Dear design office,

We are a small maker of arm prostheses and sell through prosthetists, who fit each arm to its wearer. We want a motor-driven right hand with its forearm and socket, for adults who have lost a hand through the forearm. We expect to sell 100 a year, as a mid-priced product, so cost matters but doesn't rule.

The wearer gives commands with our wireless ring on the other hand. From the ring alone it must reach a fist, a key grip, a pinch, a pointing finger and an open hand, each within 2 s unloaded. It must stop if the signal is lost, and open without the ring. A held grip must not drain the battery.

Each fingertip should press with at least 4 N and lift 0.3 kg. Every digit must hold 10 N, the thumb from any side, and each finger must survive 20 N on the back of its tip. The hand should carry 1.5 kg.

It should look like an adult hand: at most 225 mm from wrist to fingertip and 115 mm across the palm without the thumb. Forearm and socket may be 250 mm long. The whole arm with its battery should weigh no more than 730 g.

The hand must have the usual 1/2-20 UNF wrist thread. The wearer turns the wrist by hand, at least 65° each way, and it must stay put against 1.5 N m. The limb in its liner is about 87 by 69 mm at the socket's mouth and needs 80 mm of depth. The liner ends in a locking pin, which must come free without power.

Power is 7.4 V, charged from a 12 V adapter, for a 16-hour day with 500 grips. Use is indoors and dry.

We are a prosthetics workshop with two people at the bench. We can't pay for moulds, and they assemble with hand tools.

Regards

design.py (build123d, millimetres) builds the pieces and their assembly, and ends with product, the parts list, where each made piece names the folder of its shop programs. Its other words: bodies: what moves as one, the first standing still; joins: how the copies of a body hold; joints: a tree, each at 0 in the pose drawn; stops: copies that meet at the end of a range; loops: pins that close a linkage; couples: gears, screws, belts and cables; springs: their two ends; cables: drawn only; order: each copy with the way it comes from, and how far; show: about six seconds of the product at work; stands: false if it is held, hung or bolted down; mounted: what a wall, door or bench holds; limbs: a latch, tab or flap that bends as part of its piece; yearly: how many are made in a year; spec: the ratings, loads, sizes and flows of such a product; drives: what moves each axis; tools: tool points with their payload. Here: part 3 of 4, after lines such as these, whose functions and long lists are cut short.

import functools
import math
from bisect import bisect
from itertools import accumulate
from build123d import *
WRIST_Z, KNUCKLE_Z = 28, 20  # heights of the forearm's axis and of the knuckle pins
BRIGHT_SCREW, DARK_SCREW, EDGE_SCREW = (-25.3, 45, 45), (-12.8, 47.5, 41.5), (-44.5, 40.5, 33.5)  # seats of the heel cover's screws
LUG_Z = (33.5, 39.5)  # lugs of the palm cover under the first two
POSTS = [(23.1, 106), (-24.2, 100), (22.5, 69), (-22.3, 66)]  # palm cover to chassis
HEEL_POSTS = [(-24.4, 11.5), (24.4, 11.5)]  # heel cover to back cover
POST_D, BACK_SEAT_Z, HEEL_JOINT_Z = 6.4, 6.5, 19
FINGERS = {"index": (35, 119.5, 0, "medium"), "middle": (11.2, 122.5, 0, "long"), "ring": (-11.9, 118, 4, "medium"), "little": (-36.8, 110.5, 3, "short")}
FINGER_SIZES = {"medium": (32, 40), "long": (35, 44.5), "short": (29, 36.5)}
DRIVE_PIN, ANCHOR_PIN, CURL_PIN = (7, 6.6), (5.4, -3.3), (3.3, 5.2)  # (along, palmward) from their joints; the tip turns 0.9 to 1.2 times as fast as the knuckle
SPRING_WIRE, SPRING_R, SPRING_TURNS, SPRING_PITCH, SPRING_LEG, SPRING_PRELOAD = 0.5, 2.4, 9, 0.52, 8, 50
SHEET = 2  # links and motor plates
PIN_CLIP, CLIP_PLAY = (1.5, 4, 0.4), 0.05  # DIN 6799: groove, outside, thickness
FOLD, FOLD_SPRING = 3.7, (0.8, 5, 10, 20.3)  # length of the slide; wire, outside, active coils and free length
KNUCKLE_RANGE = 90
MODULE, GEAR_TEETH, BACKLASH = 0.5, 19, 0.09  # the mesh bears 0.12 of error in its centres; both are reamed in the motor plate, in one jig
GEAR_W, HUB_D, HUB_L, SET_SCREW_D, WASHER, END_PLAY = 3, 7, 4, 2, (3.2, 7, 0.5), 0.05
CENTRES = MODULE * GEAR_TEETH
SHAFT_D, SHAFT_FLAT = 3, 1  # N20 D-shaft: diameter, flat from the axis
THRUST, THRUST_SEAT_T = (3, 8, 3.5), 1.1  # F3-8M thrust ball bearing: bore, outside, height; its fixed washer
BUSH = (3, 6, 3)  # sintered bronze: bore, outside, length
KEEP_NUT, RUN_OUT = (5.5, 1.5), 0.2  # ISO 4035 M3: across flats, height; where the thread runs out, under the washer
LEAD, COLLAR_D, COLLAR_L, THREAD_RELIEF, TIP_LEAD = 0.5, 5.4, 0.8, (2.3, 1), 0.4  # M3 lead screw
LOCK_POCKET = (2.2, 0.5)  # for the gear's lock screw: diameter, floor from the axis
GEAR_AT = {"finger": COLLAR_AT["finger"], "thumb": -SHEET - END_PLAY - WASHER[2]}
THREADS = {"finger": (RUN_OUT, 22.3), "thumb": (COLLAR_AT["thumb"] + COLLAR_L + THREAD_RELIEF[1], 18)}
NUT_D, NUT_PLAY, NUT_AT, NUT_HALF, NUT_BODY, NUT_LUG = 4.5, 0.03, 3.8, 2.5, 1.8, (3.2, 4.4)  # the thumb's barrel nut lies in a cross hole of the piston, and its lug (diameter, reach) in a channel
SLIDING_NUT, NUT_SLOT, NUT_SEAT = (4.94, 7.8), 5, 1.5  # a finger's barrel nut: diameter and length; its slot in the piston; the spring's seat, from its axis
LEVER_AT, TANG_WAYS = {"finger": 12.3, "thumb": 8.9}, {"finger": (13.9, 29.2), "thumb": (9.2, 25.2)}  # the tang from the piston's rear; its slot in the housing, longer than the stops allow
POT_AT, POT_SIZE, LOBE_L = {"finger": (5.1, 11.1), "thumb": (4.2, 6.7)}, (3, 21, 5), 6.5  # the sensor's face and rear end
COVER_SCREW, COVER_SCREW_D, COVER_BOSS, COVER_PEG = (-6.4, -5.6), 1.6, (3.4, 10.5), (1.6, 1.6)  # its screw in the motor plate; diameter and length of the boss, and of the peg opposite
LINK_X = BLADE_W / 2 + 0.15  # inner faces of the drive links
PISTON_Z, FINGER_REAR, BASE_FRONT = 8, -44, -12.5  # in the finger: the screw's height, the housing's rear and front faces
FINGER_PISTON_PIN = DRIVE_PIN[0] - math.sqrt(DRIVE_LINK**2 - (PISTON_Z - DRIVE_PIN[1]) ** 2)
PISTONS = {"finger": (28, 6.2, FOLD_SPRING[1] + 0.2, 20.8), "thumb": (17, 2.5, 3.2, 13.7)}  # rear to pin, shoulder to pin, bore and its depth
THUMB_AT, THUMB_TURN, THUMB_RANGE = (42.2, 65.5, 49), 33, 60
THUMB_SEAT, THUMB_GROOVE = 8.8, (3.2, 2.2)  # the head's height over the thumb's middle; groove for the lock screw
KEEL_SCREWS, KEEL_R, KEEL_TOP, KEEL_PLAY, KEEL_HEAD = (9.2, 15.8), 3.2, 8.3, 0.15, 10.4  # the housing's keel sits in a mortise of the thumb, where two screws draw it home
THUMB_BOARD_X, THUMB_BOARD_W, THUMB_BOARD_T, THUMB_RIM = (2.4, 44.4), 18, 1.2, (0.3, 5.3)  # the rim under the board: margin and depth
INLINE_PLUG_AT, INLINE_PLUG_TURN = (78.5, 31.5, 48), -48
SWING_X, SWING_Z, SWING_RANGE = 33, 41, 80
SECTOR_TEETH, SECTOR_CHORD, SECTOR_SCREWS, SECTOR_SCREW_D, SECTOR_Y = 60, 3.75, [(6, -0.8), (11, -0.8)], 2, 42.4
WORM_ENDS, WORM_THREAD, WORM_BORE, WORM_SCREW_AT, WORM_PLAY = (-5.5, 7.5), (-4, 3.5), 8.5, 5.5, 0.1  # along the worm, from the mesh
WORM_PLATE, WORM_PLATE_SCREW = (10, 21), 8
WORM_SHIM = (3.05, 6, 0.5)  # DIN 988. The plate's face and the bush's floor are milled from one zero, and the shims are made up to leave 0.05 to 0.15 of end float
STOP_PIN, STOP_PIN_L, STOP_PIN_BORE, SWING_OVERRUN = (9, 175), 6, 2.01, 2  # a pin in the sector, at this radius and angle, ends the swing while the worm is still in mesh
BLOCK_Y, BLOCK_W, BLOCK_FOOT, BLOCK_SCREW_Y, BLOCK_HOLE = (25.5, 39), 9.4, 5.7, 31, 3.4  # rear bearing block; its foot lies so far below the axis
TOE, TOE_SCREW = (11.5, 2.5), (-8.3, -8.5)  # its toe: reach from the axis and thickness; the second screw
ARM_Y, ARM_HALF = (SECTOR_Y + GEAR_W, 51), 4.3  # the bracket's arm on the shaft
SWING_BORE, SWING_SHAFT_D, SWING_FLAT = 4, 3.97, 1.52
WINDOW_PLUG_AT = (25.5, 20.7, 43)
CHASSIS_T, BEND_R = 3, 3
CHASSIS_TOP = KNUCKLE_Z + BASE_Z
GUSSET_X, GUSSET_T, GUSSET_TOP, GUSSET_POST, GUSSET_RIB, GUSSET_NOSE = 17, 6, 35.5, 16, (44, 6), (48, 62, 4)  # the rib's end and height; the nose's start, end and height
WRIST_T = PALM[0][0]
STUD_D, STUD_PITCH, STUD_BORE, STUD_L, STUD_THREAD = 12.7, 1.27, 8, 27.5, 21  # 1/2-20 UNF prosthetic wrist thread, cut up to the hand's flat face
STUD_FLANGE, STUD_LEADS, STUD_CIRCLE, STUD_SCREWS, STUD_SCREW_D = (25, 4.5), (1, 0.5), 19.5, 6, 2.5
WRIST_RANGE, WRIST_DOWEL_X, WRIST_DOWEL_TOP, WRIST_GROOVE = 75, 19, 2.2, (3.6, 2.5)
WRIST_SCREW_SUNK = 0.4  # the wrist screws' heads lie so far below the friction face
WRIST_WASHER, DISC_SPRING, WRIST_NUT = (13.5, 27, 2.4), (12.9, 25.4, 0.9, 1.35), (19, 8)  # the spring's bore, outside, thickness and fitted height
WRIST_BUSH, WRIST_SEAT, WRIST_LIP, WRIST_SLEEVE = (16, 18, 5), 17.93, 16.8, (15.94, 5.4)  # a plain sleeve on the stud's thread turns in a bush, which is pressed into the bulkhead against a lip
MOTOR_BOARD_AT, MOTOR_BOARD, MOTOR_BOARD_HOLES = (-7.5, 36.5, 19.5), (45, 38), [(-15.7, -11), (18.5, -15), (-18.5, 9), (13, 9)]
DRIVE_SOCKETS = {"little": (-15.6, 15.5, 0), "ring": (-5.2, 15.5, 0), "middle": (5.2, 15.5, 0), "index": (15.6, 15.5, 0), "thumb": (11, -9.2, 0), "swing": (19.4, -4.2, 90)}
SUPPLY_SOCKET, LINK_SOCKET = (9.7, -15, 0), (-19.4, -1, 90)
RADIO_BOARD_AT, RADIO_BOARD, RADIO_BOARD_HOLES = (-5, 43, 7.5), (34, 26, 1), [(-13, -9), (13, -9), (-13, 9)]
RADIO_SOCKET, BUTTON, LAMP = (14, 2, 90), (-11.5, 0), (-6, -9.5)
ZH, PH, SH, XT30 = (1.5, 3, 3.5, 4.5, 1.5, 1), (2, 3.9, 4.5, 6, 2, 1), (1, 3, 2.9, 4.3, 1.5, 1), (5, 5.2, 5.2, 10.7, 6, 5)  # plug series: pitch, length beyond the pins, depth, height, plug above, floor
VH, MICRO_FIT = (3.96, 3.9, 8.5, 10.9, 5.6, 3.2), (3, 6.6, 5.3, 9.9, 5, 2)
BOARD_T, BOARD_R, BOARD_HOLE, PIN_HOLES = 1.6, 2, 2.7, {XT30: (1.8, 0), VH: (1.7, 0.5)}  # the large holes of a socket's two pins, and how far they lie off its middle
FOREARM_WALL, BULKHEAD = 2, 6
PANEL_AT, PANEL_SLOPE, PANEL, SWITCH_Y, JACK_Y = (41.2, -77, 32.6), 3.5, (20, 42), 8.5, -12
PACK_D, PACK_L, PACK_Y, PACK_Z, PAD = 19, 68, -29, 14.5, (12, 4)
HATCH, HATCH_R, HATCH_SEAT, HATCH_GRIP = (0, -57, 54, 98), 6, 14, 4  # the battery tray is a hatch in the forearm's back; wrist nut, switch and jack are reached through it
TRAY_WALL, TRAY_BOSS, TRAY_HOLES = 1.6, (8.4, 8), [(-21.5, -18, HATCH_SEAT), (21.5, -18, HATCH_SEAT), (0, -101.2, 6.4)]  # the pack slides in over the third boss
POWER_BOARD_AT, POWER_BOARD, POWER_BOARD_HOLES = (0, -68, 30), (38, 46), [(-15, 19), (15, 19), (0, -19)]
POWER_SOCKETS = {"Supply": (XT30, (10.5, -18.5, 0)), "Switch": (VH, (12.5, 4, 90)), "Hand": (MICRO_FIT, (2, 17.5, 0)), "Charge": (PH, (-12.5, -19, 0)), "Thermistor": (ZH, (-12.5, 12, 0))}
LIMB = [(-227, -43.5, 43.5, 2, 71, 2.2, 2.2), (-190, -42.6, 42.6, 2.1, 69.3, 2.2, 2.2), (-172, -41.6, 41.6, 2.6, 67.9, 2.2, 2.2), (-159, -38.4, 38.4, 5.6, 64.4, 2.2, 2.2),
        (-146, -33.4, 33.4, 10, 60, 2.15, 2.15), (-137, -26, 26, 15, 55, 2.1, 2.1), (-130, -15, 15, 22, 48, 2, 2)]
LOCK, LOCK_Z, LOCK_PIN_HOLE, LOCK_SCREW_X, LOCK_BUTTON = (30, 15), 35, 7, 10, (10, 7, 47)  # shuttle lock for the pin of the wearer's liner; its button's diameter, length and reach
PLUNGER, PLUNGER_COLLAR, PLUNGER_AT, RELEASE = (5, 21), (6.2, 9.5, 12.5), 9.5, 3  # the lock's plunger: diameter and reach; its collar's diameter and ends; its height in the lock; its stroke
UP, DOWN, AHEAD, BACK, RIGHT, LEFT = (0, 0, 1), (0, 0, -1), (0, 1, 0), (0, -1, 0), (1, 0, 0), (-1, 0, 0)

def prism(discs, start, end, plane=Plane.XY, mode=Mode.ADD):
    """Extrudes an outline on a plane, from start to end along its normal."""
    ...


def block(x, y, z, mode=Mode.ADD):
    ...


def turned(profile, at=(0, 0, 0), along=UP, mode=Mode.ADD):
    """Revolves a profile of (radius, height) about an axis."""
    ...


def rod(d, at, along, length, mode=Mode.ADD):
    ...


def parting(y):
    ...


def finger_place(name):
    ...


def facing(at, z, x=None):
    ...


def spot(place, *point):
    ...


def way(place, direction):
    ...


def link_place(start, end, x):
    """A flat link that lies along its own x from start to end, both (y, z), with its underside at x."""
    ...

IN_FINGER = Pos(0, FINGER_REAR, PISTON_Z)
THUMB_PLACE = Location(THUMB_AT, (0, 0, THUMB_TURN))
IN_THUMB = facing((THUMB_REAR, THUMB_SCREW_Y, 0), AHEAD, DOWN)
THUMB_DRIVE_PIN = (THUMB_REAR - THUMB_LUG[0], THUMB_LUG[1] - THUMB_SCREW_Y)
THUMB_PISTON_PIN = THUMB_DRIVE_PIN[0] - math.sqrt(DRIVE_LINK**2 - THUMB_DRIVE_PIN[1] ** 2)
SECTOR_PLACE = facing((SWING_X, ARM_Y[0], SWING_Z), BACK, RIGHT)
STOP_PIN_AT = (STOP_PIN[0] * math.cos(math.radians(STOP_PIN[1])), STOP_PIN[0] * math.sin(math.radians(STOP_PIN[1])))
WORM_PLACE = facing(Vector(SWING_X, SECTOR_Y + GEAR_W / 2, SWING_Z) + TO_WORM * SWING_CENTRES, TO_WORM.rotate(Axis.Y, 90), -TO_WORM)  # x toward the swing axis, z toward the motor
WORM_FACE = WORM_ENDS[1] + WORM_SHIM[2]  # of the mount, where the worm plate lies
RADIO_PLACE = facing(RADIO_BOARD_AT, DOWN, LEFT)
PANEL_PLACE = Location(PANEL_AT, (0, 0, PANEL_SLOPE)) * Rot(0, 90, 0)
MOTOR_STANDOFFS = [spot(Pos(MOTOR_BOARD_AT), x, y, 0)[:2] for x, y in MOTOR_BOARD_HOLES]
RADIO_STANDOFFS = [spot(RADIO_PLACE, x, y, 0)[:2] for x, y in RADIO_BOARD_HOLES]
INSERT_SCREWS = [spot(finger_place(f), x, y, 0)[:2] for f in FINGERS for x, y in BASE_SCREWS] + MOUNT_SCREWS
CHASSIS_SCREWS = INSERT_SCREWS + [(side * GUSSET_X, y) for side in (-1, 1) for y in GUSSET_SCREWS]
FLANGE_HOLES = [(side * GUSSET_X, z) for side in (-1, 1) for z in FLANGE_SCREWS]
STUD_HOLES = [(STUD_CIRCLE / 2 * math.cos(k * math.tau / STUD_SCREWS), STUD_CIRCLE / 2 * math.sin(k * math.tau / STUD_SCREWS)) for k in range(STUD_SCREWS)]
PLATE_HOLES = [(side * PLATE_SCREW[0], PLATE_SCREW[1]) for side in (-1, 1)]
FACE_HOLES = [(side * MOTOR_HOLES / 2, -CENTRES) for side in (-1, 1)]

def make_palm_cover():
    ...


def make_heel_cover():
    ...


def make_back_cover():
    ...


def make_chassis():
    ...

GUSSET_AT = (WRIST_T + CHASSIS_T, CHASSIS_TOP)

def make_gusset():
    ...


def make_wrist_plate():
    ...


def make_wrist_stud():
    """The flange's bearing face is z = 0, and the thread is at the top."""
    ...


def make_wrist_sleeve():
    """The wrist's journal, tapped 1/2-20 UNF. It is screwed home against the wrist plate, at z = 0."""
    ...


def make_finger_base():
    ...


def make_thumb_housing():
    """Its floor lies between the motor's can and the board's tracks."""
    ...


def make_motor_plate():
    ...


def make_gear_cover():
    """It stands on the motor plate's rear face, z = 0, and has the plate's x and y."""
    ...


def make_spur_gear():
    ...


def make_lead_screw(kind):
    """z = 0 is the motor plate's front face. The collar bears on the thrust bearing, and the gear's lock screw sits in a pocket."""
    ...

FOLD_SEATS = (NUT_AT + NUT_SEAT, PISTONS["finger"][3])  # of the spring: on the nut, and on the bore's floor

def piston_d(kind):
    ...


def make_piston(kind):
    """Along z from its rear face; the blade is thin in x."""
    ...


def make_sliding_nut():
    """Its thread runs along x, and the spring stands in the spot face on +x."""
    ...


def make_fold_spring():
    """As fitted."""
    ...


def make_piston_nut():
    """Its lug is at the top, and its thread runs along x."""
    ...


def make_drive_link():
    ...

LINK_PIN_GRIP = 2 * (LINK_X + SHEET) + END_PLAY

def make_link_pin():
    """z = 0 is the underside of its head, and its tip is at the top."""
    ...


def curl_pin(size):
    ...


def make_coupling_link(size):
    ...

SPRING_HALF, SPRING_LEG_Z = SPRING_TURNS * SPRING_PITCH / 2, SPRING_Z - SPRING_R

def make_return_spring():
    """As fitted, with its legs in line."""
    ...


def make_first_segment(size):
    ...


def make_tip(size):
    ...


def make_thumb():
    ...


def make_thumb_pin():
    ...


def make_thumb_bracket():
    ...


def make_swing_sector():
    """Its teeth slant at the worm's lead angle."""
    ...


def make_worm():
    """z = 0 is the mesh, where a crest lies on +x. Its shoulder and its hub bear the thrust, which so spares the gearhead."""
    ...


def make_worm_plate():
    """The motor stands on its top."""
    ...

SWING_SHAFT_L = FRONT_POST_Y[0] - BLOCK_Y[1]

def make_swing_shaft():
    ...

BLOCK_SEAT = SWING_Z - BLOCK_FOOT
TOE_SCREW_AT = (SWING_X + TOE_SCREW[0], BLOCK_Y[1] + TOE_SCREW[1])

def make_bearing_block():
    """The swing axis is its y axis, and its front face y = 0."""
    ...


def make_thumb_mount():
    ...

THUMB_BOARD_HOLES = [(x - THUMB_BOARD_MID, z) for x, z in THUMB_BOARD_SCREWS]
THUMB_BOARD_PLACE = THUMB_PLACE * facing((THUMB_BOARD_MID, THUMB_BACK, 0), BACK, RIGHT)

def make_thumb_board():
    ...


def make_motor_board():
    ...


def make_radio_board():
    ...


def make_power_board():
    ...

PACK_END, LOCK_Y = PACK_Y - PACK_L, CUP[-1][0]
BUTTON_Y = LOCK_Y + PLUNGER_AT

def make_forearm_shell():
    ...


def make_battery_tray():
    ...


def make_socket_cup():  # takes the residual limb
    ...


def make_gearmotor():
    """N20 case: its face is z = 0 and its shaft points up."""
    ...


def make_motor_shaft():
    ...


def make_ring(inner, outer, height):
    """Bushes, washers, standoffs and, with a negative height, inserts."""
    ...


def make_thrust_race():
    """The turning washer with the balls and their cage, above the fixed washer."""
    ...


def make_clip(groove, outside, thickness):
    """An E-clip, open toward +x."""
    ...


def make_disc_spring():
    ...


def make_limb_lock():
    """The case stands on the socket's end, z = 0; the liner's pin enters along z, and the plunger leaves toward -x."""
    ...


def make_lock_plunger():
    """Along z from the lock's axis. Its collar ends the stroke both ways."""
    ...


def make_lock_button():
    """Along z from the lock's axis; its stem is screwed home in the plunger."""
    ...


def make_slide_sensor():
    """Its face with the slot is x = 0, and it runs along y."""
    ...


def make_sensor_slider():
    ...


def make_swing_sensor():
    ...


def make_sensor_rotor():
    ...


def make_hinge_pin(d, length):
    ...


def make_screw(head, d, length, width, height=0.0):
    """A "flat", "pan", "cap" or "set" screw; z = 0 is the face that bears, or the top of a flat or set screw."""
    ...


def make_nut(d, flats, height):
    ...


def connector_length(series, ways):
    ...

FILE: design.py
def make_socket(series, ways):
    length, (_, _, depth, height, _, floor) = connector_length(series, ways), series
    with BuildPart() as socket:
        block((-length / 2, length / 2), (-depth / 2, depth / 2), (0, height))
        block((0.5 - length / 2, length / 2 - 0.5), (0.5 - depth / 2, depth / 2 - 0.5), (floor, height), Mode.SUBTRACT)
        block((-0.6, 0.6), (-depth / 2, 0), (floor + 1, height), Mode.SUBTRACT)  # keyway
    return socket.part


def make_plug(series, ways):
    length, (pitch, _, depth, height, proud, floor) = connector_length(series, ways), series
    with BuildPart() as plug:
        block((0.5 - length / 2, length / 2 - 0.5), (0.48 - depth / 2, depth / 2 - 0.48), (floor, height))
        block((-0.5, 0.5), (-depth / 2, 0), (floor + 1.2, height))
        block((-length / 2 - 0.3, length / 2 + 0.3), (-depth / 2, depth / 2), (height, height + proud))
        with Locations((0, 0, height + proud)), GridLocations(pitch, 1, ways, 1):
            Box(0.7 * pitch, min(0.9 * pitch, depth - 2), 2, mode=Mode.SUBTRACT)
    return plug.part


def make_inline_plug():
    with BuildPart() as plug:
        prism([(3, -2, 2), (3, 2, 2), (-2, 2, 2), (-7.5, 1.3, 1.2), (-7.5, -1.3, 1.2), (-2, -2, 2)], -2.5, 2.5)
        chamfer(plug.faces().filter_by(Axis.Z).edges(), 0.5)
    return plug.part


def make_pack():
    with BuildPart() as pack:
        prism([(-PACK_D / 2, 0, PACK_D / 2), (0, -12.5, -6), (PACK_D / 2, 0, PACK_D / 2), (0, 12.5, -6)], 0, PACK_L, Plane.XZ)
    return pack.part


def make_pad():
    with BuildPart() as pad:
        rod(PAD[0], (0, 0, 0), UP, PAD[1])
    return pad.part


def make_rocker_switch():
    with BuildPart() as switch:
        block((-9.5, 9.5), (-6.35, 6.35), (-11, 0))
        block((-10.5, 10.5), (-7.5, 7.5), (0, 2))
        prism([(-8.3, 2), (8.3, 2), (8.3, 5), (0, 3)], -5, 5, Plane.XZ)
        for side in (-1, 1):
            block((side * 3.5 - 0.4, side * 3.5 + 0.4), (-2.4, 2.4), (-17, -11))
    return switch.part


def make_jack():
    with BuildPart() as jack:
        turned([(0, -13), (3.25, -13), (3.25, -8), (4, -8), (4, 0), (5, 0), (5, 2), (2.8, 2), (2.8, -7), (1, -7), (1, 1), (0, 1)])
    return jack.part


# ---------------------------------------------------------------- the five actuators: frame, piston pin, drive pin (y, z)
DIGITS = [*FINGERS, "thumb"]
KNUCKLES = [finger_place(f) for f in FINGERS]
ACTUATORS = [k * IN_FINGER for k in KNUCKLES] + [THUMB_PLACE * IN_THUMB]
KINDS = ["finger"] * 4 + ["thumb"]
PISTON_PINS = [FINGER_PISTON_PIN - FINGER_REAR] * 4 + [THUMB_PISTON_PIN]
DRIVE_PINS = [(DRIVE_PIN[0] - FINGER_REAR, DRIVE_PIN[1] - PISTON_Z)] * 4 + [THUMB_DRIVE_PIN]
PISTON_PLACES = [a * facing((0, pin - PISTONS[kind][0], 0), AHEAD, RIGHT) for a, pin, kind in zip(ACTUATORS, PISTON_PINS, KINDS)]
MOTOR_PLACES = [a * facing((0, 0, -CENTRES), BACK, RIGHT) for a in ACTUATORS]
SCREW_PLACES = [a * facing((0, 0, 0), AHEAD, UP) for a in ACTUATORS]
ROTOR_PLACES = [p * Rot(0, 0, -90 / GEAR_TEETH) for p in MOTOR_PLACES]  # a tooth faces the screw
SWING_MOTOR_PLACE, SWING_ROTOR_PLACE = (WORM_PLACE * facing((0, 0, WORM_FACE + SHEET), DOWN, x) for x in (AHEAD, RIGHT))
SWING_PLACE = facing((SWING_X, BLOCK_Y[1], SWING_Z), AHEAD, UP)
GEAR_PLACES = [*(p * facing((0, 0, GEAR_W - GEAR_AT["finger"]), DOWN, RIGHT) for p in ROTOR_PLACES[:4]), ROTOR_PLACES[4] * Pos(0, 0, -GEAR_AT["thumb"]),
               *(a * facing((0, GEAR_AT[kind], 0), BACK, UP) for a, kind in zip(ACTUATORS, KINDS))]
THRUST_PLACES = [*(a * facing((0, -SHEET, 0), BACK) for a in ACTUATORS[:4]), SCREW_PLACES[4]]
COVER_PLACES = [a * facing((0, -SHEET, 0), BACK, RIGHT) for a in ACTUATORS[:4]]
BUSH_PLACES = [SWING_PLACE * Pos(0, 0, -BUSH[2]), SWING_PLACE * Pos(0, 0, SWING_SHAFT_L), WORM_PLACE * Pos(0, 0, WORM_ENDS[0] - WORM_PLAY - BUSH[2])]
LINK_PIN_PLACES = [*(a * facing((LINK_X + SHEET, y, 0), LEFT, DOWN) for a, y in zip(ACTUATORS, PISTON_PINS)), ACTUATORS[4] * facing((LINK_X + SHEET, *THUMB_DRIVE_PIN), LEFT, (0, 1, -1))]
MIDDLES = [k * Pos(0, FINGER_SIZES[f[3]][0], 0) for k, f in zip(KNUCKLES, FINGERS.values())]


def on_board(place, thickness, x, y, turn):
    return place * Location((x, y, thickness), (0, 0, turn))


DRIVE_SOCKET_PLACES = [on_board(Pos(MOTOR_BOARD_AT), BOARD_T, *DRIVE_SOCKETS[d]) for d in (*DIGITS, "swing")]
POWER_PLACES = {use: on_board(Pos(POWER_BOARD_AT), BOARD_T, *at) for use, (_, at) in POWER_SOCKETS.items()}
SUPPLY_SOCKET_PLACES = [on_board(Pos(MOTOR_BOARD_AT), BOARD_T, *SUPPLY_SOCKET), POWER_PLACES["Supply"]]
LINK_SOCKET_PLACE = on_board(Pos(MOTOR_BOARD_AT), BOARD_T, *LINK_SOCKET)
RADIO_SOCKET_PLACE = RADIO_PLACE * facing((RADIO_SOCKET[0] - SH[3] / 2, RADIO_SOCKET[1], RADIO_BOARD[2] + SH[2] / 2), RIGHT, BACK)  # side entry
INSERTS = [*(facing((x, y, CHASSIS_TOP), DOWN) for x, y in INSERT_SCREWS + POSTS), *(facing((x, y, HEEL_JOINT_Z), DOWN) for x, y in HEEL_POSTS), Pos(*DARK_SCREW[:2], LUG_Z[1]),
           Pos(*TOE_SCREW_AT, BLOCK_SEAT), *(Pos(POWER_BOARD_AT) * Pos(x, y, 0) for x, y in POWER_BOARD_HOLES)]
TRAY_SCREWS = [facing(at, DOWN) for at in TRAY_HOLES]
BOARD_SCREWS = [place * Pos(x, y, t) for place, t, holes in ((Pos(MOTOR_BOARD_AT), BOARD_T, MOTOR_BOARD_HOLES), (RADIO_PLACE, RADIO_BOARD[2], RADIO_BOARD_HOLES),
                                                               (Pos(POWER_BOARD_AT), BOARD_T, POWER_BOARD_HOLES)) for x, y in holes]


def crosswise(place, y, z, length):
    """A pin of that length, centred on a frame's middle plane."""
    return place * facing((-length / 2, y, z), RIGHT)


if __name__ == "__main__":
    base, plate, gear, link, gusset, spring = make_finger_base(), make_motor_plate(), make_spur_gear(), make_drive_link(), make_gusset(), make_return_spring()
    firsts, tips, couplers = ({size: make(size) for size in FINGER_SIZES} for make in (make_first_segment, make_tip, make_coupling_link))
    lead_screw, piston, nut, fold_spring, link_pin = make_lead_screw("finger"), make_piston("finger"), make_sliding_nut(), make_fold_spring(), make_link_pin()
    motor, shaft, sensor, slider = make_gearmotor(), make_motor_shaft(), make_slide_sensor(), make_sensor_slider()
    race, pin_clip, keep_nut, gear_cover = make_thrust_race(), make_clip(*PIN_CLIP), make_nut(SHAFT_D, *KEEP_NUT), make_gear_cover()
    hinge_pin, screw, ring, socket, plug = (functools.cache(make) for make in (make_hinge_pin, make_screw, make_ring, make_socket, make_plug))
    coupler_place = lambda size: link_place(ANCHOR_PIN, curl_pin(size), -SHEET / 2)
    sized = lambda places, size: [p for p, f in zip(places, FINGERS.values()) if f[3] == size]
    assembly = Compound(children=[
        Location() * make_chassis(),  # Chassis-1
        *[facing((side * GUSSET_X - GUSSET_T / 2, *GUSSET_AT), RIGHT, AHEAD) * gusset for side in (-1, 1)],  # Gusset
        *[facing((x, WRIST_T, z), BACK) * screw("flat", 2, 8, 4.5) for x, z in FLANGE_HOLES],  # Flange screw
        Location() * make_palm_cover(),  # Palm cover-1
        Location() * make_heel_cover(),  # Heel cover-1
        Location() * make_back_cover(),  # Back cover-1
        Location() * make_wrist_plate(),  # Wrist plate-1
        facing((0, WRIST_T + CHASSIS_T, WRIST_Z), BACK, RIGHT) * make_wrist_stud(),  # Wrist stud-1
        facing((0, 0, WRIST_Z), BACK, RIGHT) * make_wrist_sleeve(),  # Wrist sleeve-1
        facing((0, 0, WRIST_Z), BACK) * ring(*WRIST_BUSH),  # Wrist bush-1

        *[facing((x, WRIST_SCREW_SUNK, WRIST_Z + z), BACK) * screw("flat", 2.5, 12, 5.6) for x, z in STUD_HOLES],  # Wrist screw
        *[facing((side * WRIST_DOWEL_X, WRIST_DOWEL_TOP, WRIST_Z), BACK) * hinge_pin(3, 8) for side in (-1, 1)],  # Wrist dowel
        *[k * base for k in KNUCKLES],  # Finger base
        *[k * firsts["medium"] for k in sized(KNUCKLES, "medium")],  # Medium first segment
        *[k * firsts["long"] for k in sized(KNUCKLES, "long")],  # Long first segment
        *[k * firsts["short"] for k in sized(KNUCKLES, "short")],  # Short first segment
        *[m * tips["medium"] for m in sized(MIDDLES, "medium")],  # Medium tip
        *[m * tips["long"] for m in sized(MIDDLES, "long")],  # Long tip
        *[m * tips["short"] for m in sized(MIDDLES, "short")],  # Short tip
        *[k * coupler_place("medium") * couplers["medium"] for k in sized(KNUCKLES, "medium")],  # Medium coupling link
        *[k * coupler_place("long") * couplers["long"] for k in sized(KNUCKLES, "long")],  # Long coupling link
        *[k * coupler_place("short") * couplers["short"] for k in sized(KNUCKLES, "short")],  # Short coupling link
        *[crosswise(k, 0, 0, 18) * hinge_pin(3, 18) for k in KNUCKLES],  # Knuckle pin
        *[crosswise(m, 0, 0, 16) * hinge_pin(3, 16) for m in MIDDLES],  # Middle pin
        *[crosswise(k, *DRIVE_PIN, 16) * hinge_pin(2, 16) for k in KNUCKLES],  # Drive pin
        *[crosswise(k, *ANCHOR_PIN, 8) * hinge_pin(2, 8) for k in KNUCKLES],  # Anchor pin
        *[crosswise(m, *CURL_PIN, 10) * hinge_pin(2, 10) for m in MIDDLES],  # Curl pin
        *[m * spring for m in MIDDLES],  # Return spring
        *[p * link_pin for p in LINK_PIN_PLACES],  # Link pin
        *[p * Pos(0, 0, LINK_PIN_GRIP + CLIP_PLAY) * pin_clip for p in LINK_PIN_PLACES],  # Pin clip
        *[a * link_place((y, 0), pin, x) * link for a, y, pin in zip(ACTUATORS, PISTON_PINS, DRIVE_PINS) for x in (-LINK_X - SHEET, LINK_X)],  # Drive link
        *[p * piston for p in PISTON_PLACES[:4]],  # Finger piston
        PISTON_PLACES[4] * make_piston("thumb"),  # Thumb piston-1
        *[p * facing((0, 0, NUT_AT), LEFT, UP) * nut for p in PISTON_PLACES[:4]],  # Sliding nut
        *[p * Pos(0, 0, FOLD_SEATS[0]) * fold_spring for p in PISTON_PLACES[:4]],  # Fold spring
        PISTON_PLACES[4] * facing((0, 0, NUT_AT), LEFT, UP) * make_piston_nut(),  # Piston nut-1
        *[p * lead_screw for p in SCREW_PLACES[:4]],  # Finger lead screw
        SCREW_PLACES[4] * make_lead_screw("thumb"),  # Thumb lead screw-1
        *[p * ring(THRUST[0] + 0.2, THRUST[1], THRUST_SEAT_T) for p in THRUST_PLACES],  # Thrust bearing seat
        *[p * race for p in THRUST_PLACES],  # Thrust bearing race
        *[p * Pos(0, 0, END_PLAY + WASHER[2]) * keep_nut for p in SCREW_PLACES[:4]],  # Keep nut
        *[p * Pos(0, 0, END_PLAY if kind == "finger" else GEAR_AT[kind]) * ring(*WASHER) for p, kind in zip(SCREW_PLACES, KINDS)],  # Thrust washer
        WORM_PLACE * Pos(0, 0, WORM_ENDS[1]) * ring(*WORM_SHIM),  # Worm shim-1
        *[p * ring(*BUSH) for p in BUSH_PLACES],  # Bush
        *[p * gear for p in GEAR_PLACES],  # Spur gear
        *[p * facing((SHAFT_FLAT + 2.5, 0, GEAR_W + HUB_L / 2), RIGHT) * screw("set", 2, 2.5, 2) for p in GEAR_PLACES[:5]],  # Set screw
        WORM_PLACE * facing((SHAFT_FLAT + 2.5, 0, WORM_SCREW_AT), RIGHT) * screw("set", 2, 2.5, 2),  # Set screw-6
        facing((SWING_X, sum(ARM_Y) / 2, SWING_Z + SWING_FLAT + 2.5), UP) * screw("set", 2, 2.5, 2),  # Set screw-7
        *[p * facing((LOCK_POCKET[1] + 3, 0, GEAR_W + HUB_L / 2), RIGHT) * screw("set", 2, 3, 2) for p in GEAR_PLACES[5:10]],  # Lock screw
        Pos(THUMB_AT) * facing((-THUMB_GROOVE[0] / 2 - 3, 0, 0), LEFT) * screw("set", 2, 3, 2),  # Lock screw-6
        *[a * facing((0, 0, 0), BACK, RIGHT) * plate for a in ACTUATORS],  # Motor plate
        *[p * gear_cover for p in COVER_PLACES],  # Gear cover
        *[p * Pos(*COVER_SCREW, COVER_BOSS[1]) * screw("cap", COVER_SCREW_D, 12, 3, 1.6) for p in COVER_PLACES],  # Gear cover screw
        *[a * facing((x, -SHEET, z), BACK) * screw("flat", 1.6, 8, 3) for a in ACTUATORS for x, z in PLATE_HOLES],  # Plate screw
        *[WORM_PLACE * Pos(0, side * WORM_PLATE_SCREW, WORM_FACE + SHEET) * screw("flat", 1.6, 8, 3) for side in (-1, 1)],  # Plate screw
        *[p * Pos(x, 0, SHEET) * screw("flat", 1.6, 4, 3) for p in (*MOTOR_PLACES, SWING_MOTOR_PLACE) for x, _ in FACE_HOLES],  # Motor screw
        *[p * motor for p in MOTOR_PLACES],  # Gearmotor
        *[p * shaft for p in ROTOR_PLACES],  # Gearmotor shaft
        *[a * Pos(*POT_AT[kind], 0) * sensor for a, kind in zip(ACTUATORS, KINDS)],  # Slide sensor
        *[p * facing((POT_AT[kind][0], 0, LEVER_AT[kind]), BACK, RIGHT) * slider for p, kind in zip(PISTON_PLACES, KINDS)],  # Sensor slider
        THUMB_PLACE * make_thumb(),  # Thumb-1
        ACTUATORS[4] * make_thumb_housing(),  # Thumb housing-1
        THUMB_PLACE * Pos(0, 0, THUMB_SEAT) * make_thumb_pin(),  # Thumb pin-1
        *[ACTUATORS[4] * Pos(0, y, KEEL_HEAD) * screw("flat", 2, 6, 4.5) for y in KEEL_SCREWS],  # Keel screw
        THUMB_BOARD_PLACE * make_thumb_board(),  # Thumb board-1
        *[THUMB_BOARD_PLACE * Pos(x, y, THUMB_BOARD_T) * screw("pan", 1.6, 6, 3.2, 1.3) for x, y in THUMB_BOARD_HOLES],  # Thumb board screw
        Location(INLINE_PLUG_AT, (0, 0, INLINE_PLUG_TURN)) * make_inline_plug(),  # Inline plug-1
        Location() * make_thumb_bracket(),  # Thumb bracket-1
        SECTOR_PLACE * make_swing_sector(),  # Swing sector-1
        *[SECTOR_PLACE * Pos(x, y, GEAR_W) * screw("flat", 2, 8, 4.5) for x, y in SECTOR_SCREWS],  # Sector screw
        SECTOR_PLACE * Pos(*STOP_PIN_AT, GEAR_W - STOP_PIN_L) * hinge_pin(2, STOP_PIN_L),  # Stop pin-1
        SWING_PLACE * make_swing_shaft(),  # Swing shaft-1
        Pos(SWING_X, BLOCK_Y[1], SWING_Z) * make_bearing_block(),  # Bearing block-1
        Pos(SWING_X, BLOCK_SCREW_Y, SWING_Z + BLOCK_W / 2) * screw("pan", 3, 14, 5.6, 2.4),  # Block screw-1
        Pos(*TOE_SCREW_AT, BLOCK_SEAT + TOE[1]) * screw("pan", 2.5, 6, 5, 2.1),  # Toe screw-1
        WORM_PLACE * make_worm(),  # Worm-1
        WORM_PLACE * Pos(0, 0, WORM_FACE) * make_worm_plate(),  # Worm plate-1
        SWING_PLACE * make_swing_sensor(),  # Swing sensor-1
        SWING_PLACE * make_sensor_rotor(),  # Swing sensor rotor-1
        Location() * make_thumb_mount(),  # Thumb mount-1
        SWING_MOTOR_PLACE * motor,  # Swing motor-1
        SWING_ROTOR_PLACE * shaft,  # Swing motor shaft-1
        Pos(WINDOW_PLUG_AT) * socket(PH, 5),  # Window socket-1
        Pos(WINDOW_PLUG_AT) * plug(PH, 5),  # Window plug-1
        *[p * ring(2.5, 3.5, -4) for p in INSERTS],  # Insert
        *[p * ring(3, 4, -4) for p in (Pos(*BRIGHT_SCREW[:2], LUG_Z[1]), Pos(SWING_X, BLOCK_SCREW_Y, SWING_Z - BLOCK_FOOT), *TRAY_SCREWS)],  # Large insert
        Pos(*EDGE_SCREW[:2], parting(EDGE_SCREW[1]) + 0.3) * ring(2, 3, -4),  # Small insert-1
        *[ACTUATORS[4] * Pos(0, y, KEEL_TOP) * ring(2, 3, -4) for y in KEEL_SCREWS],  # Small insert
        *[facing((x, y, CHASSIS_TOP - CHASSIS_T), DOWN) * screw("flat", 2.5, 8, 5.6) for x, y in CHASSIS_SCREWS],  # Chassis screw
        *[facing((x, y, z), DOWN) * screw("cap", 2.5, 10, 4.5, 2.5) for points, z in ((POSTS, BACK_SEAT_Z), (HEEL_POSTS, HEEL_JOINT_Z - 6)) for x, y in points],  # Cover screw
        Pos(BRIGHT_SCREW) * screw("pan", 3, 10, 5.6, 2.4),  # Palm screw-1
        Pos(DARK_SCREW) * screw("cap", 2.5, 6, 4.5, 2.5),  # Heel screw-1
        Pos(EDGE_SCREW) * screw("cap", 2, 12, 3.8, 2),  # Edge screw-1
        *[Pos(x, y, CHASSIS_TOP - CHASSIS_T) * ring(2.5, 4.2, 10) for x, y in MOTOR_STANDOFFS],  # Long standoff
        *[facing((x, y, CHASSIS_TOP), DOWN) * ring(2.5, 4.2, 5) for x, y in RADIO_STANDOFFS],  # Short standoff
        Pos(MOTOR_BOARD_AT) * make_motor_board(),  # Motor board-1
        RADIO_PLACE * make_radio_board(),  # Radio board-1
        Pos(POWER_BOARD_AT) * make_power_board(),  # Power board-1
        *[p * screw("pan", 2.5, 5, 5, 2.1) for p in BOARD_SCREWS],  # Board screw
        *[p * socket(ZH, 5) for p in DRIVE_SOCKET_PLACES],  # Drive socket
        *[p * plug(ZH, 5) for p in DRIVE_SOCKET_PLACES],  # Drive plug
        *[p * socket(XT30, 2) for p in SUPPLY_SOCKET_PLACES],  # Supply socket
        *[p * plug(XT30, 2) for p in SUPPLY_SOCKET_PLACES],  # Supply plug
        POWER_PLACES["Switch"] * socket(VH, 2),  # Switch socket-1
        POWER_PLACES["Switch"] * plug(VH, 2),  # Switch plug-1
        POWER_PLACES["Hand"] * socket(MICRO_FIT, 2),  # Hand socket-1
        POWER_PLACES["Hand"] * plug(MICRO_FIT, 2),  # Hand plug-1
        POWER_PLACES["Charge"] * socket(PH, 2),  # Charge socket-1
        POWER_PLACES["Charge"] * plug(PH, 2),  # Charge plug-1
        POWER_PLACES["Thermistor"] * socket(ZH, 2),  # Thermistor socket-1
        POWER_PLACES["Thermistor"] * plug(ZH, 2),  # Thermistor plug-1
        LINK_SOCKET_PLACE * socket(ZH, 4),  # Link socket-1
        LINK_SOCKET_PLACE * plug(ZH, 4),  # Link plug-1
        RADIO_SOCKET_PLACE * socket(SH, 4),  # Radio socket-1
        RADIO_SOCKET_PLACE * plug(SH, 4),  # Radio plug-1
        Location() * make_forearm_shell(),  # Forearm shell-1
        facing((0, -BULKHEAD, WRIST_Z), BACK) * ring(*WRIST_WASHER),  # Wrist washer-1
        facing((0, -BULKHEAD - WRIST_WASHER[2], WRIST_Z), BACK) * make_disc_spring(),  # Disc spring-1
        facing((0, -BULKHEAD - WRIST_WASHER[2] - DISC_SPRING[3], WRIST_Z), BACK) * make_nut(STUD_D, *WRIST_NUT),  # Wrist nut-1
        Location() * make_battery_tray(),  # Battery tray-1
        *[p * Pos(0, 0, HATCH_GRIP) * screw("pan", 3, 10, 5.6, 2.4) for p in TRAY_SCREWS],  # Tray screw
        Pos(0, PACK_Y, PACK_Z) * make_pack(),  # Battery pack-1
        PANEL_PLACE * Location((0, SWITCH_Y, -1.2), (0, 0, 90)) * make_rocker_switch(),  # Power switch-1
        PANEL_PLACE * Pos(0, JACK_Y, -1.2) * make_jack(),  # Charging jack-1
        PANEL_PLACE * Pos(0, JACK_Y, -7.2) * make_nut(8, 13, 4),  # Jack nut-1
        Location() * make_socket_cup(),  # Socket cup-1
        facing((0, PACK_Y, PACK_Z), AHEAD) * make_pad(),  # Foam pad-1
        facing((0, LOCK_Y, LOCK_Z), AHEAD, RIGHT) * make_limb_lock(),  # Limb lock-1
        facing((0, BUTTON_Y, LOCK_Z), LEFT) * make_lock_plunger(),  # Lock plunger-1
        facing((0, BUTTON_Y, LOCK_Z), LEFT) * make_lock_button(),  # Release button-1
        *[facing((side * LOCK_SCREW_X, LIMB[-1][0], LOCK_Z), BACK) * screw("flat", 2.5, 8, 5.6) for side in (-1, 1)],  # Cup screw
    ])

# ---------------------------------------------------------------- the product
BLACK, WHITE, STEEL = "#3a3b40 plastic", "#e2e3e1 plastic", "stainless steel"


def made(name, material, finish):
    return {name: {"folder": name.lower().replace(" ", "_"), "material": material, "finish": finish}}


def thread(male, d, pitch, start, end):
    return {"male": male, "d": d, "pitch": pitch, "from": list(start), "to": list(end)}


def copies(name, *numbers):
    return [f"{name}-{n}" for n in numbers]


def put(names, direction, travel, place=Location()):
    return {"put": [names] if isinstance(names, str) else names, "from": way(place, direction), "travel": travel}


def cable(d, finish, *points):
    """Through (body, point), each time heading from the point before to the point after."""
    spots = [Vector(*p) for _, p in points]
    ways = [((spots[min(k + 1, len(spots) - 1)] - p).normalized() if k < len(spots) - 1 else Vector()) + ((p - spots[k - 1]).normalized() if k else Vector()) for k, p in enumerate(spots)]
    return {"d": d, "finish": finish, "through": [[body, [round(v, 2) for v in p], [round(v, 3) for v in w.normalized()]] for (body, _), p, w in zip(points, spots, ways)]}


def on(body, *points, place=Location()):
    return [(body, spot(place, *p)) for p in points]


pieces = {}
for name in ("Palm cover", "Heel cover", "Back cover", "Wrist plate", "Finger base", "Gear cover", "Thumb", "Thumb housing", "Thumb mount",
             *(f"{size.title()} {part}" for size in FINGER_SIZES for part in ("first segment", "tip"))):
    pieces |= made(name, "PA12", BLACK)
for names, material, finish in ((("Forearm shell", "Socket cup", "Battery tray"), "PA12", WHITE), (("Chassis",), "aluminium 5052-H32", "aluminium"),
                                (("Wrist stud", "Gusset", "Finger piston", "Thumb piston", "Thumb bracket", "Bearing block"), "aluminium 6061-T6", "aluminium"),
                                (("Drive link", *(f"{size.title()} coupling link" for size in FINGER_SIZES)), "stainless steel 304", STEEL),
                                (("Finger lead screw", "Thumb lead screw", "Swing shaft", "Worm", "Wrist sleeve"), "stainless steel 303", STEEL), (("Thumb pin",), "stainless steel 303", "blackened steel"),
                                (("Link pin",), "stainless steel 420", STEEL), (("Return spring",), "stainless spring steel 301", STEEL), (("Fold spring",), "spring steel", "blackened steel"),
                                (("Spur gear", "Piston nut", "Sliding nut"), "brass C360", "brass"), (("Swing sector", "Motor plate", "Worm plate"), "brass C260", "brass"),
                                (("Motor board", "Radio board", "Power board"), "FR4", "#1f6b3a plastic"), (("Thumb board",), "FR4", "#a3a653 plastic")):
    for name in names:
        pieces |= made(name, material, finish)
for kind, (start, end) in THREADS.items():
    pieces[f"{kind.title()} lead screw"]["threads"] = [thread(True, SHAFT_D, LEAD, (0, 0, start), (0, 0, end))]
pieces["Piston nut"]["threads"] = [thread(False, SHAFT_D, LEAD, (-NUT_D / 2, 0, 0), (NUT_D / 2, 0, 0))]
pieces["Sliding nut"]["threads"] = [thread(False, SHAFT_D, LEAD, (-SLIDING_NUT[0] / 2, 0, 0), (NUT_SEAT, 0, 0))]
pieces["Wrist stud"]["threads"] = [thread(True, STUD_D, STUD_PITCH, (0, 0, STUD_L - STUD_THREAD), (0, 0, STUD_L))]
pieces["Wrist sleeve"]["threads"] = [thread(False, STUD_D, STUD_PITCH, (0, 0, 0), (0, 0, WRIST_SLEEVE[1]))]
for name, standard in {"Wrist screw": "ISO10642 M2.5x12", "Chassis screw": "ISO10642 M2.5x8", "Cup screw": "ISO10642 M2.5x8", "Sector screw": "ISO10642 M2x8", "Flange screw": "ISO10642 M2x8",
                       "Keel screw": "ISO10642 M2x6", "Set screw": "ISO4026 M2x2.5", "Lock screw": "ISO4026 M2x3",
                       "Cover screw": "ISO4762 M2.5x10", "Heel screw": "ISO4762 M2.5x6", "Edge screw": "ISO4762 M2x12", "Palm screw": "ISO7045 M3x10", "Block screw": "ISO7045 M3x14",
                       "Toe screw": "ISO7045 M2.5x6", "Tray screw": "ISO7045 M3x10", "Board screw": "ISO7045 M2.5x5", "Pin clip": "DIN6799 1.5", "Keep nut": "ISO4035 M3", "Gear cover screw": "ISO4762 M1.6x12",
                       "Insert": "INSERT M2.5x4", "Large insert": "INSERT M3x4", "Small insert": "INSERT M2x4",
                       "Long standoff": "STANDOFF M2.5x10", "Short standoff": "STANDOFF M2.5x5", "Thrust washer": "ISO7089 M3", "Jack nut": "ISO4035 M8x1",
                       "Power switch": "SWITCH rocker", "Charging jack": "JACK 5.5x2.1"}.items():
    pieces[name] = {"bought": standard}
for name in ("Heel screw", "Edge screw", "Cover screw"):
    pieces[name]["finish"] = "blackened steel"
for name in ("Palm screw", "Block screw", "Toe screw"):
    pieces[name]["finish"] = STEEL
MOTOR_THREADS = [thread(False, 1.6, 0.35, (x, 0, 0), (x, 0, -3)) for x, _ in FACE_HOLES]
for names, bought, finish, material, grams, more in (
        (("Gearmotor", "Gearmotor shaft"), "N20 metal gear motor 30:1, 6 V, 1000 rpm, 56 mNm and 1.6 A at stall", STEEL, "steel", (9, 0.8), {"threads": MOTOR_THREADS}),
        (("Swing motor", "Swing motor shaft"), "N20 metal gear motor 50:1, 6 V, 590 rpm, 84 mNm and 1.6 A at stall", STEEL, "steel", (9, 0.8), {"threads": MOTOR_THREADS}),
        (("Thrust bearing seat", "Thrust bearing race"), "thrust ball bearing F3-8M, 3 x 8 x 3.5, grooved, 590 N static", STEEL, "steel", (0.3, 0.5), {}),
        (("Bush",), "sintered bronze bush 3 x 6 x 3, oiled", "bronze", "sintered bronze", (0.4,), {}),
        (("Wrist washer",), "flat washer 1/2 inch SAE, A2", STEEL, "stainless steel", (8,), {}),
        (("Disc spring",), "disc spring 25.4 x 12.9 x 0.9, 1.6 high, pressed to 1.35: 500 N", "blackened steel", "spring steel", (2.6,), {}),
        (("Wrist bush",), "plain bearing 16 x 18 x 5, self-lubricating polymer", "dark grey plastic", "POM", (0.4,), {}),
        (("Worm shim",), "shim rings DIN 988 3 x 6, made up to about 0.5 in steps of 0.05", STEEL, "steel", (0.08,), {}),
        (("Limb lock", "Lock plunger"), "shuttle lock for the pin of an arm liner, 30 x 15, 300 N, with a spring-returned plunger of 3 mm stroke", "black plastic", "POM", (14.5, 1.5),
         {"threads": [thread(False, 2.5, 0.45, (side * LOCK_SCREW_X, 0, 0), (side * LOCK_SCREW_X, 0, 5.6)) for side in (-1, 1)]}),
        (("Release button",), "release button for the shuttle lock, with M3 stem", "aluminium", "aluminium", (2.6,), {"threads": [thread(True, 3, 0.5, (0, 0, PLUNGER[1]), (0, 0, PLUNGER[1] - 6))]}),
        (("Slide sensor", "Sensor slider"), "slide potentiometer 10 k, 15 mm travel, 21 x 5 x 3", "black plastic", "PBT", (0.5, 0.05), {}),
        (("Swing sensor", "Swing sensor rotor"), "rotary potentiometer 10 k, hollow for a 4 mm D-shaft, 11 x 11 x 2.1", "black plastic", "PBT", (0.3, 0.05), {}),
        (("Plate screw",), "thread-forming screw for plastics 1.6 x 8, countersunk, A2", STEEL, "stainless steel", (0.12,), {"threads": [thread(True, 1.6, -0.64, (0, 0, -0.7), (0, 0, -8))]}),
        (("Thumb board screw",), "thread-forming screw for plastics 1.6 x 6, pan head, A2", STEEL, "stainless steel", (0.13,), {"threads": [thread(True, 1.6, -0.64, (0, 0, 0), (0, 0, -6))]}),
        (("Motor screw",), "DIN 965 countersunk screw M1.6x4, A2", STEEL, "stainless steel", (0.07,), {"threads": [thread(True, 1.6, 0.35, (0, 0, -0.7), (0, 0, -4))]}),
        (("Wrist nut",), "thin lock nut 1/2-20 UNF with nylon insert, A2", STEEL, "stainless steel", (11,), {"threads": [thread(False, STUD_D, STUD_PITCH, (0, 0, 0), (0, 0, WRIST_NUT[1]))]}),
        (("Battery pack",), "Li-ion pack of two 18650 cells, 7.4 V 2600 mAh, with 8 A protection board and thermistor", "blue plastic", "Li-ion", (98,), {}),
        *(((f"Supply {half}",), f"XT30 {half}, 2 ways, 15 A", "#e0b820 plastic", "PA66", (1,), {}) for half in ("socket", "plug")),
        *(((f"Hand {half}",), f"Micro-Fit 3.0 {half}, 2 ways, 8.5 A, latched", "black plastic", "PA66", (0.6,), {}) for half in ("socket", "plug")),
        *(((name,), f"hinge pin {d} x {length}, hardened steel, nickel-plated, one end knurled", "nickel", "hardened steel", (round(0.006 * d * d * length, 2),), {})
          for name, d, length in (("Wrist dowel", 3, 8), ("Knuckle pin", 3, 18), ("Middle pin", 3, 16), ("Drive pin", 2, 16), ("Curl pin", 2, 10), ("Anchor pin", 2, 8), ("Stop pin", 2, STOP_PIN_L))),
        (("Foam pad",), "self-adhesive foam pad 12 x 6, squeezed to 4", "black rubber", "foam", (0.1,), {}),
        (("Inline plug",), "in-line plug and socket, 5 ways 1 A, mated, in heat-shrink", "#2c2d33 plastic", "PA66", (0.6,), {}),
        *(((f"{use} {half}",), f"JST {series} {half}, {ways} ways, {amps} A", "#e8e6dc plastic", "PA66", (0.2,), {})
          for use, series, ways, amps in (("Drive", "ZH", 5, 1), ("Link", "ZH", 4, 1), ("Radio", "SH", 4, 1), ("Charge", "PH", 2, 2), ("Window", "PH", 5, 2),
                                          ("Switch", "VH", 2, 10), ("Thermistor", "ZH", 2, 1)) for half in ("socket", "plug"))):
    for k, name in enumerate(names):
        pieces[name] = {"bought": bought, "finish": finish, "material": material, "grams": grams[k], **(more if k == 0 else {})}
pieces["Lock plunger"] |= {"finish": STEEL, "material": "stainless steel", "threads": [thread(False, 3, 0.5, (0, 0, PLUNGER[1]), (0, 0, PLUNGER[1] - 8))]}

bodies, joins, joints, loops, couples, drives, tools, order, cables, springs, stops, knocks = {"forearm": []}, [], [], [], [], [], [], [], [], [], [], []
PALM_COUNTS = {"Chassis": 1, "Gusset": 2, "Flange screw": 4, "Palm cover": 1, "Heel cover": 1, "Back cover": 1, "Wrist plate": 1, "Wrist stud": 1, "Wrist sleeve": 1, "Wrist screw": STUD_SCREWS, "Wrist washer": 1,
               "Disc spring": 1, "Wrist nut": 1, "Finger base": 4, "Anchor pin": 4, "Thrust bearing seat": 4, "Motor plate": 4, "Plate screw": 8, "Motor screw": 8, "Gearmotor": 4, "Slide sensor": 4,
               "Gear cover": 4, "Gear cover screw": 4,
               "Thumb mount": 1, "Bush": 3, "Bearing block": 1, "Block screw": 1, "Toe screw": 1, "Worm plate": 1, "Swing sensor": 1, "Swing motor": 1, "Window socket": 1, "Window plug": 1,
               "Insert": 19, "Large insert": 2, "Small insert": 1, "Chassis screw": len(CHASSIS_SCREWS), "Cover screw": 6, "Palm screw": 1, "Heel screw": 1, "Edge screw": 1,
               "Long standoff": 4, "Short standoff": 3, "Motor board": 1, "Radio board": 1, "Board screw": 7, "Drive socket": 6, "Drive plug": 6, "Supply socket": 1, "Supply plug": 1,
               "Link socket": 1, "Link plug": 1, "Radio socket": 1, "Radio plug": 1}  # the first so many copies of each
bodies["palm"] = [f"{name}-{n + 1}" for name, count in PALM_COUNTS.items() for n in range(count)] + copies("Plate screw", 11, 12) + copies("Motor screw", 11, 12)
THUMB_BODY = ["Thumb-1", "Thumb housing-1", "Thumb board-1", *copies("Thumb board screw", 1, 2, 3), "Inline plug-1", "Gearmotor-5", "Motor plate-5", "Slide sensor-5", "Thrust bearing seat-5",
              *copies("Plate screw", 9, 10), *copies("Motor screw", 9, 10), *copies("Keel screw", 1, 2), *copies("Small insert", 2, 3)]
bodies |= {"bracket": ["Thumb bracket-1", "Swing sector-1", "Stop pin-1", "Swing shaft-1", "Swing sensor rotor-1", "Set screw-7", "Thumb pin-1", "Lock screw-6", *copies("Sector screw", 1, 2)],
           "swing rotor": ["Swing motor shaft-1", "Worm-1", "Set screw-6", "Worm shim-1"], "thumb": THUMB_BODY, "release": ["Lock plunger-1", "Release button-1"]}
joints += [{"name": "wrist", "type": "hinge", "on": "forearm", "moves": "palm", "at": [0, -BULKHEAD / 2, WRIST_Z], "axis": AHEAD, "range": [-WRIST_RANGE, WRIST_RANGE],
            "holds_by": ["Wrist plate-1", "Forearm shell-1"], "lifted": True},
           {"name": "thumb swing", "type": "hinge", "on": "palm", "moves": "bracket", "at": [SWING_X, ARM_Y[1], SWING_Z], "axis": BACK, "range": [0, SWING_RANGE]},
           {"name": "swing motor", "type": "hinge", "on": "palm", "moves": "swing rotor", "at": spot(WORM_PLACE, 0, 0, 0), "axis": way(WORM_PLACE, UP)},
           {"name": "thumb flexion", "type": "hinge", "on": "bracket", "moves": "thumb", "at": THUMB_AT, "axis": UP, "range": [0, THUMB_RANGE]},
           {"name": "limb release", "type": "slide", "on": "forearm", "moves": "release", "at": [-PLUNGER_COLLAR[2], BUTTON_Y, LOCK_Z], "axis": RIGHT, "range": [0, RELEASE]}]
stops += [{"joint": "limb release", "at": end, "between": ["Lock plunger-1", "Limb lock-1"]} for end in (0, RELEASE)]
stops += [{"joint": "wrist", "at": side * WRIST_RANGE, "between": ["Wrist plate-1", "Wrist dowel-1"]} for side in (-1, 1)]
couples.append({"follows": "swing motor", "drive": "thumb swing", "ratio": SECTOR_TEETH, "between": ["Worm-1", "Swing sector-1"]})
# The gearhead gives 24 mNm at 0.53 A and 50 mNm at the limit of 1 A; worm and thrust faces pass 21% of it. The worm locks itself, so holding takes no current.
drives.append({"joint": "thumb swing", "by": ["Swing motor-1", "Swing motor shaft-1"], "rated": 0.3, "peak": 0.58, "speed": 59})
tools.append({"on": "Thumb-1", "at": spot(THUMB_PLACE, 66, 8, 0), "payload_kg": 0.3})

# Screws, gears, worm, pins and fold springs are greased. Retaining compound takes the play out of the thumb's piston nut, and fixes the keep nuts, which are set with a feeler of 0.05.
# Set screws, lock screws, the wrist sleeve and all screws in metal threads take medium thread locker, which isn't listed
for n, (digit, a, kind, piston_pin, drive_pin) in enumerate(zip(DIGITS, ACTUATORS, KINDS, PISTON_PINS, DRIVE_PINS), 1):
    finger = kind == "finger"
    carrier, case, own, nut_copy = ("palm", f"Finger base-{n}", n, f"Sliding nut-{n}") if finger else ("thumb", "Thumb housing-1", 1, "Piston nut-1")
    piston_copy, screw_copy, links = f"{kind.title()} piston-{own}", f"{kind.title()} lead screw-{own}", copies("Drive link", 2 * n - 1, 2 * n)
    along, sideways, runner = way(a, AHEAD), way(a, RIGHT), f"{digit} nut" if finger else "thumb piston"  # the body that the screw moves
    link_pin, bearing, washer = [f"Link pin-{n}", f"Pin clip-{n}"], [f"Thrust bearing seat-{n}", f"Thrust bearing race-{n}"], f"Thrust washer-{n}"
    bodies |= {f"{digit} rotor": [f"Gearmotor shaft-{n}", f"Spur gear-{n}", f"Set screw-{n}"],
               f"{digit} screw": [screw_copy, bearing[1], washer, f"Spur gear-{n + 5}", f"Lock screw-{n}", *[f"Keep nut-{n}"] * finger],
               f"{digit} piston": [piston_copy, f"Fold spring-{n}" if finger else nut_copy], f"{digit} slider": [f"Sensor slider-{n}"], f"{digit} links": [*links, *link_pin]}
    joins += [[f"Slide sensor-{n}", case, "glue"], [f"Keep nut-{n}", screw_copy, "glue"] if finger else [nut_copy, piston_copy, "glue"]]
    joints += [{"name": f"{digit} piston", "type": "slide", "on": carrier, "moves": runner, "at": spot(a, 0, 15, 0), "axis": along},
               {"name": f"{digit} sensor", "type": "slide", "on": carrier, "moves": f"{digit} slider", "at": spot(a, POT_AT[kind][0], 15, 0), "axis": along},
               {"name": f"{digit} links", "type": "hinge", "on": f"{digit} piston", "moves": f"{digit} links", "at": spot(a, 0, piston_pin, 0), "axis": sideways},
               {"name": f"{digit} screw", "type": "hinge", "on": carrier, "moves": f"{digit} screw", "at": spot(a, 0, -SHEET / 2, 0), "axis": along},
               {"name": f"{digit} motor", "type": "hinge", "on": carrier, "moves": f"{digit} rotor", "at": spot(a, 0, 0, -CENTRES), "axis": along}]
    loops += [{"between": [f"{digit} links", f"{digit} first" if finger else "bracket"], "at": spot(a, 0, *drive_pin), "axis": sideways},
              {"between": [f"{digit} piston", f"{digit} slider"], "type": "slot", "at": spot(PISTON_PLACES[n - 1], piston_d(kind) / 2, 0, LEVER_AT[kind]), "axis": sideways, "along": way(a, UP)}]
    couples += [{"follows": f"{digit} screw", "drive": f"{digit} piston", "ratio": -360 / LEAD, "between": [screw_copy, nut_copy]},
                {"follows": f"{digit} motor", "drive": f"{digit} screw", "ratio": -1, "between": [f"Spur gear-{n}", f"Spur gear-{n + 5}"]}]
    # The screw locks itself, so the motor runs only for a stroke, a tenth of the time at most: rated is for that duty (0.75 A, 0.24 A rms). Speed is without load.
    drives.append({"joint": f"{digit} knuckle" if finger else "thumb flexion", "by": [f"Gearmotor-{n}", f"Gearmotor shaft-{n}"], "rated": 0.45, "peak": 0.53, "speed": 55})
    # Motor, screw and piston are built up on the plate, and enter the housing together
    screw_steps = ([put(bearing, BACK, 12, a), put(screw_copy, BACK, 30, a), put(washer, AHEAD, 24, a), put(f"Keep nut-{n}", AHEAD, 24, a)] if finger else [put(bearing, AHEAD, 6, a), put(screw_copy, AHEAD, 15, a)])
    order += [{"group": f"{digit} piston", "steps": [{"put": [piston_copy]}, *[put(f"Fold spring-{n}", BACK, 22, a)] * finger, put(nut_copy, LEFT, 9, a)]},
              {"group": f"{digit} drive", "steps": [{"put": [f"Gearmotor-{n}", f"Gearmotor shaft-{n}"]}, put(f"Motor plate-{n}", BACK, 12, a), put(copies("Motor screw", 2 * n - 1, 2 * n), BACK, 6, a),
                                                    *screw_steps, put(f"@{digit} piston", AHEAD, 16, a)]}]
    steps = [{"put": [case]}, put(copies("Insert", 2 * n - 1, 2 * n), DOWN, 6) if finger else put(copies("Small insert", 2, 3), UP, 6, a), put(f"@{digit} drive", BACK, 50, a),
             put(copies("Plate screw", 2 * n - 1, 2 * n), BACK, 10, a), *([] if finger else [put(washer, BACK, 9, a)]), put(f"Spur gear-{n + 5}", BACK, 9, a),
             put(f"Lock screw-{n}", UP, 5, a), put(f"Spur gear-{n}", BACK, 13, a), put(f"Set screw-{n}", RIGHT, 5, GEAR_PLACES[n - 1]),
             put(links[0], LEFT, 5, a), put(links[1], RIGHT, 5, a), put(link_pin[0], RIGHT, 9, a), put(link_pin[1], LEFT, 4, LINK_PIN_PLACES[n - 1])]
    if finger:
        k, middle, size = KNUCKLES[n - 1], MIDDLES[n - 1], FINGERS[digit][3]
        count = [f[3] for f in FINGERS.values()][:n].count(size)
        first, tip, coupler = (f"{size.title()} {part}-{count}" for part in ("first segment", "tip", "coupling link"))
        first_pins, slant = [f"{pin} pin-{n}" for pin in ("Knuckle", "Drive", "Middle")], (0, *(Vector(*curl_pin(size)) - Vector(*ANCHOR_PIN)).normalized())[:3]
        bodies |= {f"{digit} first": [first, *first_pins, f"Return spring-{n}"], f"{digit} tip": [tip, f"Curl pin-{n}"], f"{digit} coupler": [coupler], runner: [nut_copy]}
        springs.append({"copy": f"Return spring-{n}", **{end: [f"{digit} {body}", spot(middle, side * SPRING_HALF, side * SPRING_LEG, SPRING_LEG_Z)] for end, body, side in (("from", "first", -1), ("to", "tip", 1))}})
        springs.append({"copy": f"Fold spring-{n}", **{end: [body, spot(PISTON_PLACES[n - 1], 0, 0, z)] for end, body, z in zip(("from", "to"), (runner, f"{digit} piston"), FOLD_SEATS)}})
        stops += [{"joint": f"{digit} knuckle", "at": 0, "between": [first, case]}, *({"joint": f"{digit} fold", "at": end, "between": [nut_copy, piston_copy]} for end in (0, FOLD))]
        joins += [*([pin, first, "press"] for pin in first_pins), [f"Curl pin-{n}", tip, "press"], [f"Anchor pin-{n}", case, "press"]]
        joints += [{"name": f"{digit} knuckle", "type": "hinge", "on": "palm", "moves": f"{digit} first", "at": spot(k, 0, 0, 0), "axis": sideways, "range": [0, KNUCKLE_RANGE],
                    "after": {f"{digit} fold": 0}},  # the fold spring keeps the nut at the rear of its slot
                   {"name": f"{digit} fold", "type": "slide", "on": runner, "moves": f"{digit} piston", "at": spot(PISTON_PLACES[n - 1], 0, 0, NUT_AT), "axis": way(a, BACK), "range": [0, FOLD],
                    "after": {f"{digit} knuckle": 60}},
                   {"name": f"{digit} middle joint", "type": "hinge", "on": f"{digit} first", "moves": f"{digit} tip", "at": spot(middle, 0, 0, 0), "axis": sideways},
                   {"name": f"{digit} coupler", "type": "hinge", "on": "palm", "moves": f"{digit} coupler", "at": spot(k, 0, *ANCHOR_PIN), "axis": sideways}]
        loops.append({"between": [f"{digit} coupler", f"{digit} tip"], "at": spot(middle, 0, *CURL_PIN), "axis": sideways})
        tools.append({"on": tip, "at": spot(middle, 0, FINGER_SIZES[size][1] - 10, 7), "payload_kg": 0.3})
        knocks.append({"on": tip, "newtons": 20, "way": UP, "at": spot(middle, 0, FINGER_SIZES[size][1] - 10, -3.5)})
        steps += [put([f"Slide sensor-{n}", f"Sensor slider-{n}"], RIGHT, 8, a), put(f"Gear cover-{n}", BACK, 15, a), put(f"Gear cover screw-{n}", BACK, 14, a),  # the leads are then pressed into its duct
                  put(coupler, AHEAD, 12, k), put(f"Anchor pin-{n}", RIGHT, 10, k), put(first, slant, 55, k), put(first_pins[:2], RIGHT, 20, k),
                  {"put": [f"Return spring-{n}"], "path": [way(k, move) for move in ((1.5, 0, 0), (0, 0, -1), (0, 15, 0))]}, put(tip, AHEAD, 20, k), put([first_pins[2], f"Curl pin-{n}"], RIGHT, 20, k)]
    order.append({"group": digit if finger else "thumb actuator", "steps": steps})

bodies["thumb links"] += ["Link pin-6", "Pin clip-6"]

for name, hosts in (("Insert", [*(f"Finger base-{n // 2 + 1}" for n in range(8)), *["Thumb mount-1"] * 3, *["Palm cover-1"] * 4, *["Heel cover-1"] * 2, "Palm cover-1", "Thumb mount-1", *["Battery tray-1"] * 3]),
                    ("Large insert", ["Palm cover-1", "Thumb mount-1", *["Forearm shell-1"] * 3]), ("Small insert", ["Back cover-1", *["Thumb housing-1"] * 2]),
                    ("Bush", ["Bearing block-1", *["Thumb mount-1"] * 2]), ("Stop pin", ["Swing sector-1"]), ("Wrist dowel", ["Forearm shell-1"] * 2), ("Wrist bush", ["Forearm shell-1"]),
                    ("Long standoff", ["Chassis-1"] * 4), ("Short standoff", ["Chassis-1"] * 3)):
    joins += [[f"{name}-{n}", host, "press"] for n, host in enumerate(hosts, 1)]
for use, hosts in (("Drive", ["Motor"] * 6), ("Supply", ["Motor", "Power"]), ("Link", ["Motor"]), ("Radio", ["Radio"]), *((use, ["Power"]) for use in list(POWER_SOCKETS)[1:])):
    joins += [join for n, host in enumerate(hosts, 1) for join in ([f"{use} socket-{n}", f"{host} board-1", "solder"], [f"{use} plug-{n}", f"{use} socket-{n}", "press"])]
joins += [["Swing sensor-1", "Bearing block-1", "glue"], ["Window socket-1", "Heel cover-1", "glue"], ["Window plug-1", "Window socket-1", "press"], ["Foam pad-1", "Battery tray-1", "glue"],
          ["Socket cup-1", "Forearm shell-1", "glue"], ["Power switch-1", "Forearm shell-1", "snap"]]


def on_power_board(half):
    return [f"{use} {half}-{2 if use == 'Supply' else 1}" for use in POWER_SOCKETS]
